**Background**

Wet benches and chemical cabinets carry acids, bases, solvents and ultrapure water in fluoropolymer tube. Where a line turns a corner there is often no room to bend the tube. Builders and service crews need an elbow tube fitting that joins two tubes at a right angle and can be undone later.

**Goals**

- Join two PFA tubes of 12.7 mm outside diameter (12.8 mm at most) and 1.57 mm wall, at 90 degrees.
- Pass a 9.4 mm ball from port to port, and drain without blind pockets.
- Carry 11.6 bar at 24 °C, which is the tube's own rating, 6 bar at 90 °C and 3 bar at 130 °C, with a safety factor of 1.5.
- Allow the joint to be tightened again in place after its first hot cycle.

**Constraints**

- Wetted surfaces meet HF, HCl, sulphuric and nitric acid, ammonia, peroxide and solvents, and must not shed metal. The outside meets fumes and splashes.
- From the corner of the axes to the end of the fitting: 50 mm at most. Across each leg: 32 mm at most.
- Installers have tube cutters, hot-forming and welding tools. If a joint is tightened by turning, a gloved hand gives about 1.4 N m and a short spanner up to 2.3 N m. It must seal at the first and survive the second.
- The fitting hangs on its lines, or is held by a cable tie or a 6 mm pin.
- Volume: 20,000 a year. This is a premium product: purity and tightness come before cost.
- The maker has plastics moulding, turning, milling, plastic welding, toolmaking and a cleanroom with washing. Suppliers offer resins, tube, seals, springs and metal hardware.

**Design reasoning**

**What the joint has to hold**

The tube's bore is 12.7 − 2 × 1.57 = 9.56 mm. Three loads matter: 11.6 bar inside (the tube's limit; the fitting itself is meant for 13.1), the clamp force of a joint tightened by hand, and the same joint overtightened with a spanner. Fluoropolymers creep, above all when hot, so the clamp force fades and the joint needs travel in hand.

**Sealing without a third material**

| Option | For | Against |
|---|---|---|
| Tube welded to the elbow | no crevice | cannot be undone |
| Elastomer ring | low clamp force | another wetted material that must bear acids, ammonia and solvents |
| Gripping ferrule | no hot forming | smooth PFA creeps away from the grip; a pocket stays at the tube's end |
| Tube flared hot over a nose, clamped by a nut | the tube wall is the seal; can be undone | installer needs a flaring mandrel; the nut must go on first |

I choose the flare. The nut's 45° seat squeezes the wall onto a 45° tip on the body.

**How large a nose**

The nose is 14.3 mm in diameter. After its 1.5 mm edge radius, the cone bears from 13.4 to 10.1 mm, a projected area of 61 mm². The nut's seat ends at 13.4 mm, where its rounded edge begins, squarely opposite 11.7 mm on the tip, so it backs only 34 mm² of that directly. The nose's section behind the tip is π/4 × (14.3² − 9.7²) = 87 mm². A 12.7 mm nose would leave 53 mm².

I rate the nut from 1.24 to 2.6 N m, outside the brief's 1.4 and 2.3 on both sides. Thrust is torque divided by an effective arm: pitch/2π, plus friction times radius at the thread (9.1 mm, divided by cos 30° for its flanks) and at the seat (7.3 mm, divided by cos 45°).

| Torque, friction | Arm | Thrust | Nose stress |
|---|---|---|---|
| 1.24 N m, 0.2 | 4.4 mm | 285 N | 3.3 MPa |
| 2.6 N m, 0.15 | 3.3 mm | 780 N | 9.0 MPa |
| 2.6 N m, 0.1 | 2.3 mm | 1,140 N | 13.1 MPa |

PFA yields at about 14 MPa. The 12.7 mm nose would reach 780/53 = 14.7 MPa in the second case, so it loses. The third case leaves almost nothing there and puts 1,140/61 = 18.7 MPa on the tip itself, past yield, so the thread must stay dry.

For the seal I take the lowest thrust. If liquid reached the cone's outer edge, 1.16 MPa on 141 mm² would pull with 164 N. The remaining 121 N on 61 mm² is 2.0 MPa, still above the line pressure.

**A thread that lets the flare through**

The flared sleeve is 17.2 mm outside and must pass the nut's thread crests. A 3/4-20 thread has crests at 17.7 mm, which leaves 0.23 mm a side. The coarser 3/4-16 has them at 17.3 mm and leaves about 0.06 mm, too little for a hand-made flare. The 20-pitch lead angle is 1.3°, well under the friction angle, so the nut stays set. With the nut tight, 12.2 mm of full thread engages, or 9.6 turns.

**Room for two nuts and for creep**

A nut that closes on a flange gives a clear stop, but it could never be retightened. Mine stops on the flare and keeps 1.5 mm free behind its rim. That is 1.2 turns.

The nuts also set the leg length. Each has a radius of 14.45 mm at its rim. If both rims could come closer to the corner than that, the two nuts would collide. The stop collar therefore lies at 15.2 mm:

15.2 + 1.5 take-up + 28.6 nut = 45.3 mm from corner to end.

The collar is also meant to protect the nose. An empty nut run fully down stops with its seat 0.14 mm clear of the tip. That is nominal: the tolerances of both mouldings have yet to be summed, and the collar moved out if they exceed it. The tube's cut end stays 2.5 mm off the body's shoulder, so the tip takes the clamp force and not the sleeve.

**A straight core in a long leg**

A swept bend would need curved cores. Two straight cores that meet at the mitre are simpler, but 0.5° of draft over 41.9 mm narrows a 9.7 mm tip bore to 9.0 mm at the corner, and the ball would stick. Starting wider, at 10.3 mm, would leave a step of nearly 0.4 mm a side against the tube and eat into the sealing cone. So I keep 9.7 mm at the tip, 0.07 mm a side from the tube's bore, and ream the rest to 9.6 mm. Each reamed bore runs 1 mm past the other's axis to keep the corner open.

**Holding the elbow**

A 3.4 mm web fills the inner corner. Its 6.6 mm eye takes the pin or a tie. The eye cuts 1.8 mm into both legs and leaves 2.1 mm of wall to the bore.

**Materials and processes**

| Piece | Material | Process | What it asks of the shape |
|---|---|---|---|
| Body, 1 | PFA, virgin high purity | injection moulded, then drilled and reamed | halves part in the plane of the legs; web and eye open along the pull; a ring in each slide forms the nose, so no parting line crosses a seal |
| Nut, 2 | PVDF | injection moulded on an unscrewing core | draft outside and inside; inner steps narrow toward the exit; no outer groove |
| Tube end, 2 | PFA tube | bought, flared on site | square cut, rounded transition |

Milling the body from a block would turn about three quarters of a costly resin into chips, every time. At 20,000 a year a mould makes more sense. The gate sits on a pad at one collar, where the wall is thickest: 6.4 mm as moulded.

PFA would also do for the nut, but PVDF is about three times as stiff and creeps less. The nut isn't wetted, so PVDF's narrower chemical resistance matters only for fumes and splashes.

**Order of assembly**

1. Mould, trim the gates, ream and deburr the bores, gauge the threads, wash and bag.
2. On site, cut the tube square and pass it through the nut from the five-sided grip's end.
3. Flare the end hot and let it cool on the mandrel.
4. Push the flare onto the nose and tighten the nut.
5. Repeat on the other leg, then pressurise and look for leaks.
6. Retighten after the first hot cycle.

**Check against the brief**

| Target | Verdict |
|---|---|
| Two 12.7 × 1.57 mm tubes at 90° | met; the nut's exit hole is 13.1 mm for tube up to 12.8 mm |
| 9.4 mm ball | met; a 9.5 mm ball also passes the corner |
| Draining, no blind pockets | not met in a level leg, by the sizes, and otherwise to be tested; see below |
| 11.6 bar at 24 °C, factor 1.5 | to be tested; hoop stress at the eye's 2.1 mm wall (a thick tube of 4.8 to 6.9 mm radius) is about 3.3 MPa against 14, but the crossing of the bores raises it locally |
| 6 bar at 90 °C, 3 bar at 130 °C | to be tested, with creep |
| Seals at 1.4 N m | to be tested; 2.0 MPa left on the tip at 1.24 N m and 11.6 bar, but only 0.6 MPa at 1.5 times that pressure, so a proof test may need more torque; even 1.4 N m, or 320 N, leaves 1.2 MPa against the liquid's 1.74. These figures count liquid that has already crossed the cone. While it still stands at the inner edge, 10.1 mm wide, it pulls with 1.74 × 80 = 139 N, and (320 − 139)/61 = 3.0 MPa holds it back |
| Survives 2.3 N m | not met with a wet or greased thread, by the sum, and otherwise to be tested; 9.0 MPa behind the tip at 2.6 N m if dry, more in the tip itself: 2.3 N m puts 690 N on its 61 mm², or 11.3 MPa, and at friction 0.1 1,010 N, or 16.5 MPa, where PFA yields at 14. The slipping spanner must let go below that torque. If the thrust stays on the 34 mm² behind the nut's seat, even the dry 690 N is 20.3 MPa; how far the flare spreads it has to be worked out, and if too little, the spanner set lower or the nose enlarged |
| Can be retightened | travel provided, but not yet shown to be enough; 1.5 mm nominal, less tolerances; how much of it creep uses up is to be tested |
| 50 mm long, 32 mm across | met; 45.3 and 28.9 mm |
| Cable tie or 6 mm pin | met; 6.6 mm eye |
| Chemicals, no metal | met for the wetted side, all PFA; metal traces left by the reamer, and PVDF in fumes and splashes of ammonia and some solvents, to be tested |
| Cost | not costed |

**Weak spots still open**

- A wet or greased thread can overload the nose at full spanner torque. A crushed nose can leak acid, so the nut's grip has five flats: a plain spanner would fit a hexagon, but here it finds no two flats parallel. Pliers or a forced spanner can still turn it. The grip is meant for a five-sided spanner that slips, one more tool for the crew, and that spanner is missing. It has to open wide enough to pass the tube, and its torque has to be found on wet and greased threads. The model below doesn't have it, and no elbow may go into a chemical line until the crew does.
- The reamed bores are rougher than moulded walls and end at the heel in a sloped step of about 0.4 mm. Whether both rinse clean is to be tested.
- The nut's flare chamber is 17.5 mm wide at the seat and, with its draft, 17.63 mm next to the thread. The crests at their smallest are 17.68 mm, so the core passes them as it unscrews, but with only 0.02 mm a side, before shrinkage; the toolmaker has to work that out before cutting the core. A chamber of 17.6 mm would open to 17.73 mm, and its core would scrape them. The flare keeps 0.2 mm a side.
- A small open V stays between tip and tube. The tip's chamfer lets it drain in an upright leg. In a level one, its bottom lies 0.2 mm below the body's bore and 0.27 mm below the tube's, and holds liquid. The tip must be reshaped to close it.
- Shrinkage differs between PFA grades, so the body mould must be cut for the resin actually used.

design.py (build123d, millimetres) builds the pieces and their assembly, and ends with product, the parts list, where each made piece names the folder of its shop programs. Its other words: bodies: what moves as one, the first standing still; joints: a tree, each at 0 in the pose drawn; after: joints that move first; holds_by: the pair that keeps a setting, or hand, or load; stops: copies that meet at the end of a range; order: each copy with the way it comes from, and how far; show: about six seconds of the product at work; stands: false if it is held, hung or bolted down; mounted: what a wall, door or bench holds; comes_out: pulls right out; part_of: the larger machine; yearly: how many are made in a year; spec: the ratings, loads, sizes and flows of such a product.

FILE: design.py
from math import radians, sqrt, tan

from build123d import *


DRAFT = 0.5  # on flats, eye, noses and cores
TAPER = tan(radians(DRAFT))
BLEND_R = 0.5

# Tube: standard-wall inch PFA tube, 1/2 x 0.062
TUBE_D = 12.7
TUBE_WALL = 1.57
TUBE_OUT = 2.6
TUBE_BORE = TUBE_D - 2 * TUBE_WALL

# Body; a size that ends in _AT runs along a leg from the corner where the axes cross
LEG_D = 17.4
CONE_AT = 12.8
CONE_ANGLE = 35
COLLAR_D = 22  # the cone ends in a collar, which stops an empty nut short of the nose
COLLAR_AT = 15.2  # collar and web stand back for the nut's take-up
GATE_PAD_W = 3
WEB_T = 3.4
EYE_D = 6.6  # takes a cable tie or a 6 mm pin
EYE_AT = 10.2
THREAD_D = 19.05  # 3/4-20 UNEF
PITCH = 1.27
LEAD_IN = 0.8
SHOULDER_AT = 30.5
NOSE_D = 14.3  # takes the flare of 1/2 x 0.062 in tube
TIP_AT = 41.9
TIP_CHAMFER = 0.2  # lets the tip drain into the bore
TIP_R = 1.5
TIP_BORE = 9.7
BORE = 9.6  # reamed where the core's draft leaves less
BORE_PAST = 1  # each bore runs past the other's axis, so that the corner is as wide
POINT_ANGLE = 118  # of the drill before the reamer
TIP_D = TIP_BORE + 2 * TIP_CHAMFER
FLARE_AT = TIP_AT - (NOSE_D - TIP_D) / 2
CORNER_BORE = TIP_BORE - 2 * TIP_AT * TAPER

# Nut
NUT_L = 28.6
BARREL_D = 28.5
BARREL_L = 23.8
BARREL_R = 4
BARREL_DRAFT = 0.7
BAND_D = 28.9  # its edge is a step, since a groove would be an undercut
BAND_W = 2.2
GRIP_D = 22.4  # circle inside the five flats; no two are parallel, so a plain spanner doesn't fit
NUT_GAP = 1.5  # take-up for tolerances, the give of the PFA and retightening after creep
THREAD_L = 16.5
CHAMBER_D = 17.5  # turns freely round the flare; its drafted core still passes the thread's crests
SEAT_D = 16
EXIT_D = 13.1  # slides on 1/2 in tube of up to 12.8
EXIT_CHAMFER = 0.25  # leads the tube in
PRELOAD = 0.05  # the seat presses into the flare
NUT_AT = COLLAR_AT + NUT_GAP

# Flared tube end
SLEEVE_GAP = 2.5  # keeps the cut end off the shoulder
FLARE_WALL = 1.4  # flaring stretches and thins the wall
NECK_R = 0.8
SQUEEZE = 0.12  # share of the wall that the tightened nut has flattened on the tip
SLEEVE_AT = SHOULDER_AT + SLEEVE_GAP
PORT_AT = NUT_AT + NUT_L + TUBE_OUT

MITRE = Plane((0, 0, 0), x_dir=(0, 1, 0), z_dir=(1, 0, 1))
CORNER = Location((0, 0, BAND_D / 2))
LEGS = [Rotation(0, 0, 0), Rotation(0, -90, 0)]
FROM_BASE = (Align.CENTER, Align.CENTER, Align.MIN)


def seat_at(d):
    """Where the flare's outer 45 degree cone, on which the nut bears, has this diameter."""
    return FLARE_AT + FLARE_WALL * (1 - SQUEEZE) * sqrt(2) + (NOSE_D - d) / 2


def corner_at(sketch, r, z):
    """The corner of a section that lies at this radius and height."""
    return sketch.vertices().sort_by_distance((r, z, 0))[0]


def on_leg(leg, at):
    """The point of a leg's axis at this distance from the corner."""
    return [round(v, 3) for v in (leg * Pos(0, 0, at)).position]


def solid_elbow():
    """The outside of the body, without its passage."""
    leg, collar, thread, nose = LEG_D / 2, COLLAR_D / 2, THREAD_D / 2, NOSE_D / 2
    with BuildPart() as elbow:
        # One leg: ball, shank, cone and collar
        with BuildSketch(Plane.XZ) as section:
            with BuildLine():
                Polyline(
                    (leg, 0),
                    (leg, CONE_AT),
                    (collar, CONE_AT + (collar - leg) * tan(radians(CONE_ANGLE))),
                    (collar, COLLAR_AT),
                    # Thread, shoulder, nose and sealing tip
                    (thread, COLLAR_AT),
                    (thread, SHOULDER_AT - LEAD_IN),
                    (thread - LEAD_IN, SHOULDER_AT),
                    (nose + (FLARE_AT - SHOULDER_AT) * TAPER, SHOULDER_AT),
                    (nose, FLARE_AT),
                    (TIP_D / 2, TIP_AT),
                    (0, TIP_AT),
                    (0, -leg),
                )
                CenterArc((0, 0), leg, -90, 90)
            make_face()
            fillet([corner_at(section, thread, COLLAR_AT), corner_at(section, nose, SHOULDER_AT)], BLEND_R)
            fillet(corner_at(section, nose, FLARE_AT), TIP_R)
        revolve(axis=Axis.Z)
        split(bisect_by=MITRE)
        mirror(about=MITRE)
        # Web in the inner corner, with the mounting eye
        with BuildSketch(Plane.XZ):
            Rectangle(COLLAR_AT, COLLAR_AT, align=(Align.MAX, Align.MIN))
        extrude(amount=WEB_T / 2, both=True)
        with BuildSketch(Plane.XZ):
            with Locations((-EYE_AT, EYE_AT)):
                Circle(EYE_D / 2)
        extrude(amount=leg, both=True, taper=-DRAFT, mode=Mode.SUBTRACT)
        # Pad on one collar, at which the gate is trimmed
        with Locations((collar, 0, CONE_AT)):
            Box(collar - BORE / 2, GATE_PAD_W, COLLAR_AT - CONE_AT, align=(Align.MAX, Align.CENTER, Align.MIN))
    return elbow.part


def leg_bore():
    # The passage of one leg as moulded: drafted from the tip, round at the corner, ending at the mitre
    r = CORNER_BORE / 2
    with BuildPart() as bore:
        with BuildSketch(Plane.XZ):
            with BuildLine():
                Polyline((r, 0), (TIP_BORE / 2, TIP_AT - TIP_CHAMFER), (TIP_D / 2, TIP_AT), (0, TIP_AT), (0, -r))
                CenterArc((0, 0), r, -90, 90)
            make_face()
        revolve(axis=Axis.Z)
        split(bisect_by=MITRE)
    return bore.part


def make_body():
    elbow, bore, r = solid_elbow(), leg_bore(), BORE / 2
    point = r / tan(radians(POINT_ANGLE / 2))
    with BuildPart() as body:
        add(elbow)
        with BuildPart(mode=Mode.SUBTRACT):
            add(bore)
            # Reamed bore, ending in the drill's cone
            with BuildSketch(Plane.XZ):
                Polygon((0, -BORE_PAST - point), (r, -BORE_PAST), (r, TIP_AT), (0, TIP_AT), align=None)
            revolve(axis=Axis.Z)
            mirror(about=MITRE)
    return body.part


def make_nut():
    band, barrel, thread, chamber, hole = BAND_D / 2, BARREL_D / 2, THREAD_D / 2, CHAMBER_D / 2, EXIT_D / 2
    seat_low, seat_high = (seat_at(d) - NUT_AT - PRELOAD for d in (SEAT_D, EXIT_D))
    exit_draft = (NUT_L - seat_high) * TAPER
    taper = tan(radians(BARREL_DRAFT))
    with BuildPart() as nut:
        # Band, barrel, rounded shoulder and five-sided grip
        Cone(band, band - BAND_W * taper, BAND_W, align=FROM_BASE)
        Cone(barrel, barrel - BARREL_L * taper, BARREL_L, align=FROM_BASE)
        fillet(nut.edges().sort_by(Axis.Z)[-1], BARREL_R)
        with BuildSketch(Plane.XY.offset(BARREL_L - BARREL_R)):
            RegularPolygon(GRIP_D / 2 + BARREL_R * TAPER, 5, major_radius=False)
        extrude(amount=NUT_L - BARREL_L + BARREL_R, taper=DRAFT)
        # Lead-in, thread, flare chamber, seat and exit hole
        with BuildSketch(Plane.XZ) as section:
            Polygon(
                (0, 0),
                (thread + LEAD_IN, 0),
                (thread, LEAD_IN),
                (thread, THREAD_L),
                (chamber + (seat_low - THREAD_L) * TAPER, THREAD_L + LEAD_IN),
                (chamber, seat_low),
                (SEAT_D / 2, seat_low),
                (hole + exit_draft, seat_high - exit_draft),
                (hole, NUT_L - EXIT_CHAMFER),
                (hole + EXIT_CHAMFER, NUT_L),
                (0, NUT_L),
                align=None,
            )
            fillet([corner_at(section, chamber, seat_low), corner_at(section, hole, seat_high)], BLEND_R)
        revolve(axis=Axis.Z, mode=Mode.SUBTRACT)
    return nut.part


def make_tube_end():
    bore, outside, nose = TUBE_BORE / 2, TUBE_D / 2, NOSE_D / 2
    # Sleeve and S-shaped flare as they sit, stretched over the nose and squeezed by the nut
    mouth = nose + (FLARE_AT - SLEEVE_AT) * TAPER
    knee_in, knee_out = (nose, FLARE_AT), (nose + FLARE_WALL, seat_at(NOSE_D + 2 * FLARE_WALL))
    neck_in, neck_out = (bore, FLARE_AT + nose - bore), (outside, seat_at(TUBE_D))
    with BuildPart() as tube:
        with BuildSketch(Plane.XZ) as section:
            Polygon((mouth, SLEEVE_AT), (mouth + FLARE_WALL, SLEEVE_AT), knee_out, neck_out,
                    (outside, PORT_AT), (bore, PORT_AT), neck_in, knee_in, align=None)
            fillet(corner_at(section, *knee_in), TIP_R)
            fillet(corner_at(section, *knee_out), TIP_R + FLARE_WALL)
            fillet(corner_at(section, *neck_out), BLEND_R)
            fillet(corner_at(section, *neck_in), NECK_R)
        revolve(axis=Axis.Z)
    return tube.part


THREAD = {"d": THREAD_D, "pitch": PITCH}
BODY_THREADS = [{"male": True, **THREAD, "from": on_leg(leg, SHOULDER_AT), "to": on_leg(leg, COLLAR_AT + BLEND_R)} for leg in LEGS]
NUT_THREADS = [{"male": False, **THREAD, "from": [0, 0, 0], "to": [0, 0, THREAD_L]}]

if __name__ == "__main__":
    body, nut, tube_end = make_body(), make_nut(), make_tube_end()
    assembly = Compound(children=[
        CORNER * body,  # Body-1
        *[CORNER * leg * Pos(0, 0, NUT_AT) * nut for leg in LEGS],  # Nut
        *[CORNER * leg * tube_end for leg in LEGS],  # Tube end
    ])

CENTRE = on_leg(CORNER, 0)
UP, SIDE = (on_leg(leg, 1) for leg in LEGS)
TOP_PORT, SIDE_PORT = (on_leg(CORNER * leg, NUT_AT + NUT_L) for leg in LEGS)
NUT_OFF = 12 * 360  # the nut is then off its thread
TUBE_OFF = 12
BAR = 13.1  # the fitting's at 24 C; 6.9 at 93 C, 3.45 at 150 C; the user's tube has its own rating, 11.6 at 24 C
MOST_TORQUE = 2.6  # N m, dry; the joint seals from 1.24

product = {
    "name": "PFA flare union elbow, 1/2 in",
    "yearly": 20000,
    "part_of": "chemical line of a wet bench",
    "stands": False,
    "mounted": ["Body-1"],  # it hangs on its two lines, or is tied by its eye
    "pieces": {
        "Body": {"folder": "body", "material": "PFA", "finish": "white plastic", "threads": BODY_THREADS},
        "Nut": {"folder": "nut", "material": "PVDF", "finish": "white plastic", "threads": NUT_THREADS},
        "Tube end": {"bought": "PFA tube 1/2 x 0.062 in, flared hot by the installer", "material": "PFA", "finish": "white plastic"},
    },
    "bodies": {"elbow": ["Body-1"], "top nut": ["Nut-1"], "side nut": ["Nut-2"], "top tube": ["Tube end-1"], "side tube": ["Tube end-2"]},
    # A nut is tight at 0; as the flare creeps it can be retightened by over a turn before it meets the collar
    "joints": [
        {"name": "top nut", "type": "screw", "on": "elbow", "moves": "top nut", "at": CENTRE, "axis": UP,
         "pitch": PITCH, "range": [0, NUT_OFF], "comes_out": True},
        {"name": "side nut", "type": "screw", "on": "elbow", "moves": "side nut", "at": CENTRE, "axis": SIDE,
         "pitch": PITCH, "range": [0, NUT_OFF], "comes_out": True},
        {"name": "top tube", "type": "slide", "on": "elbow", "moves": "top tube", "at": CENTRE, "axis": UP,
         "range": [0, TUBE_OFF], "after": {"top nut": NUT_OFF}, "comes_out": True, "holds_by": ["Nut-1", "Tube end-1"]},
        {"name": "side tube", "type": "slide", "on": "elbow", "moves": "side tube", "at": CENTRE, "axis": SIDE,
         "range": [0, TUBE_OFF], "after": {"side nut": NUT_OFF}, "comes_out": True, "holds_by": ["Nut-2", "Tube end-2"]},
    ],
    "stops": [
        {"joint": "top nut", "at": 0, "between": ["Nut-1", "Tube end-1"]},
        {"joint": "side nut", "at": 0, "between": ["Nut-2", "Tube end-2"]},
        {"joint": "top tube", "at": 0, "between": ["Tube end-1", "Body-1"]},
        {"joint": "side tube", "at": 0, "between": ["Tube end-2", "Body-1"]},
    ],
    # On a full length of tube, the nut is slid on before the end is flared, and is then screwed down
    "order": [
        {"put": ["Body-1"]},
        {"put": ["Tube end-1"], "from": UP, "travel": 15},
        {"put": ["Nut-1"], "from": UP, "travel": 34},
        {"put": ["Tube end-2"], "from": SIDE, "travel": 15},
        {"put": ["Nut-2"], "from": SIDE, "travel": 34},
    ],
    "show": [
        {"move": {"top nut": NUT_OFF, "side nut": NUT_OFF}, "seconds": 2.2},
        {"move": {"top tube": TUBE_OFF, "side tube": TUBE_OFF}, "seconds": 0.8},
        {"move": {"top tube": 0, "side tube": 0}, "seconds": 0.8},
        {"move": {"top nut": 0, "side nut": 0}, "seconds": 2.2},
    ],
    "spec": {
        "mates": [
            *[["Body-1", "flare nose for 1/2 in PFA tube", on_leg(CORNER * leg, TIP_AT), on_leg(leg, 1)] for leg in LEGS],
            ["Body-1", "3/4-20"],
            ["Nut-1", "exit hole for 1/2 in PFA tube", TOP_PORT, UP],
            ["Nut-2", "exit hole for 1/2 in PFA tube", SIDE_PORT, SIDE],
        ],
        "wetted": ["Body-1", "Tube end-1", "Tube end-2"],
        "meets": ["HF", "HCl", "H2SO4", "NH4OH", "H2O2", "ultrapure water"],
        "bar": BAR,
        "range_c": [5, 150],
        "grams": 68,
        "size": [PORT_AT + BAND_D / 2, BAND_D, PORT_AT + BAND_D / 2],
        "flows": [{"of": "ultrapure water", "bar": BAR, "in": SIDE_PORT, "out": TOP_PORT, "bore": 9.5}],
        "loads": [{"in": "Body-1", "bar": BAR}, *[{"joint": joint, "newton_metres": MOST_TORQUE} for joint in ("top nut", "side nut")]],
    },
}
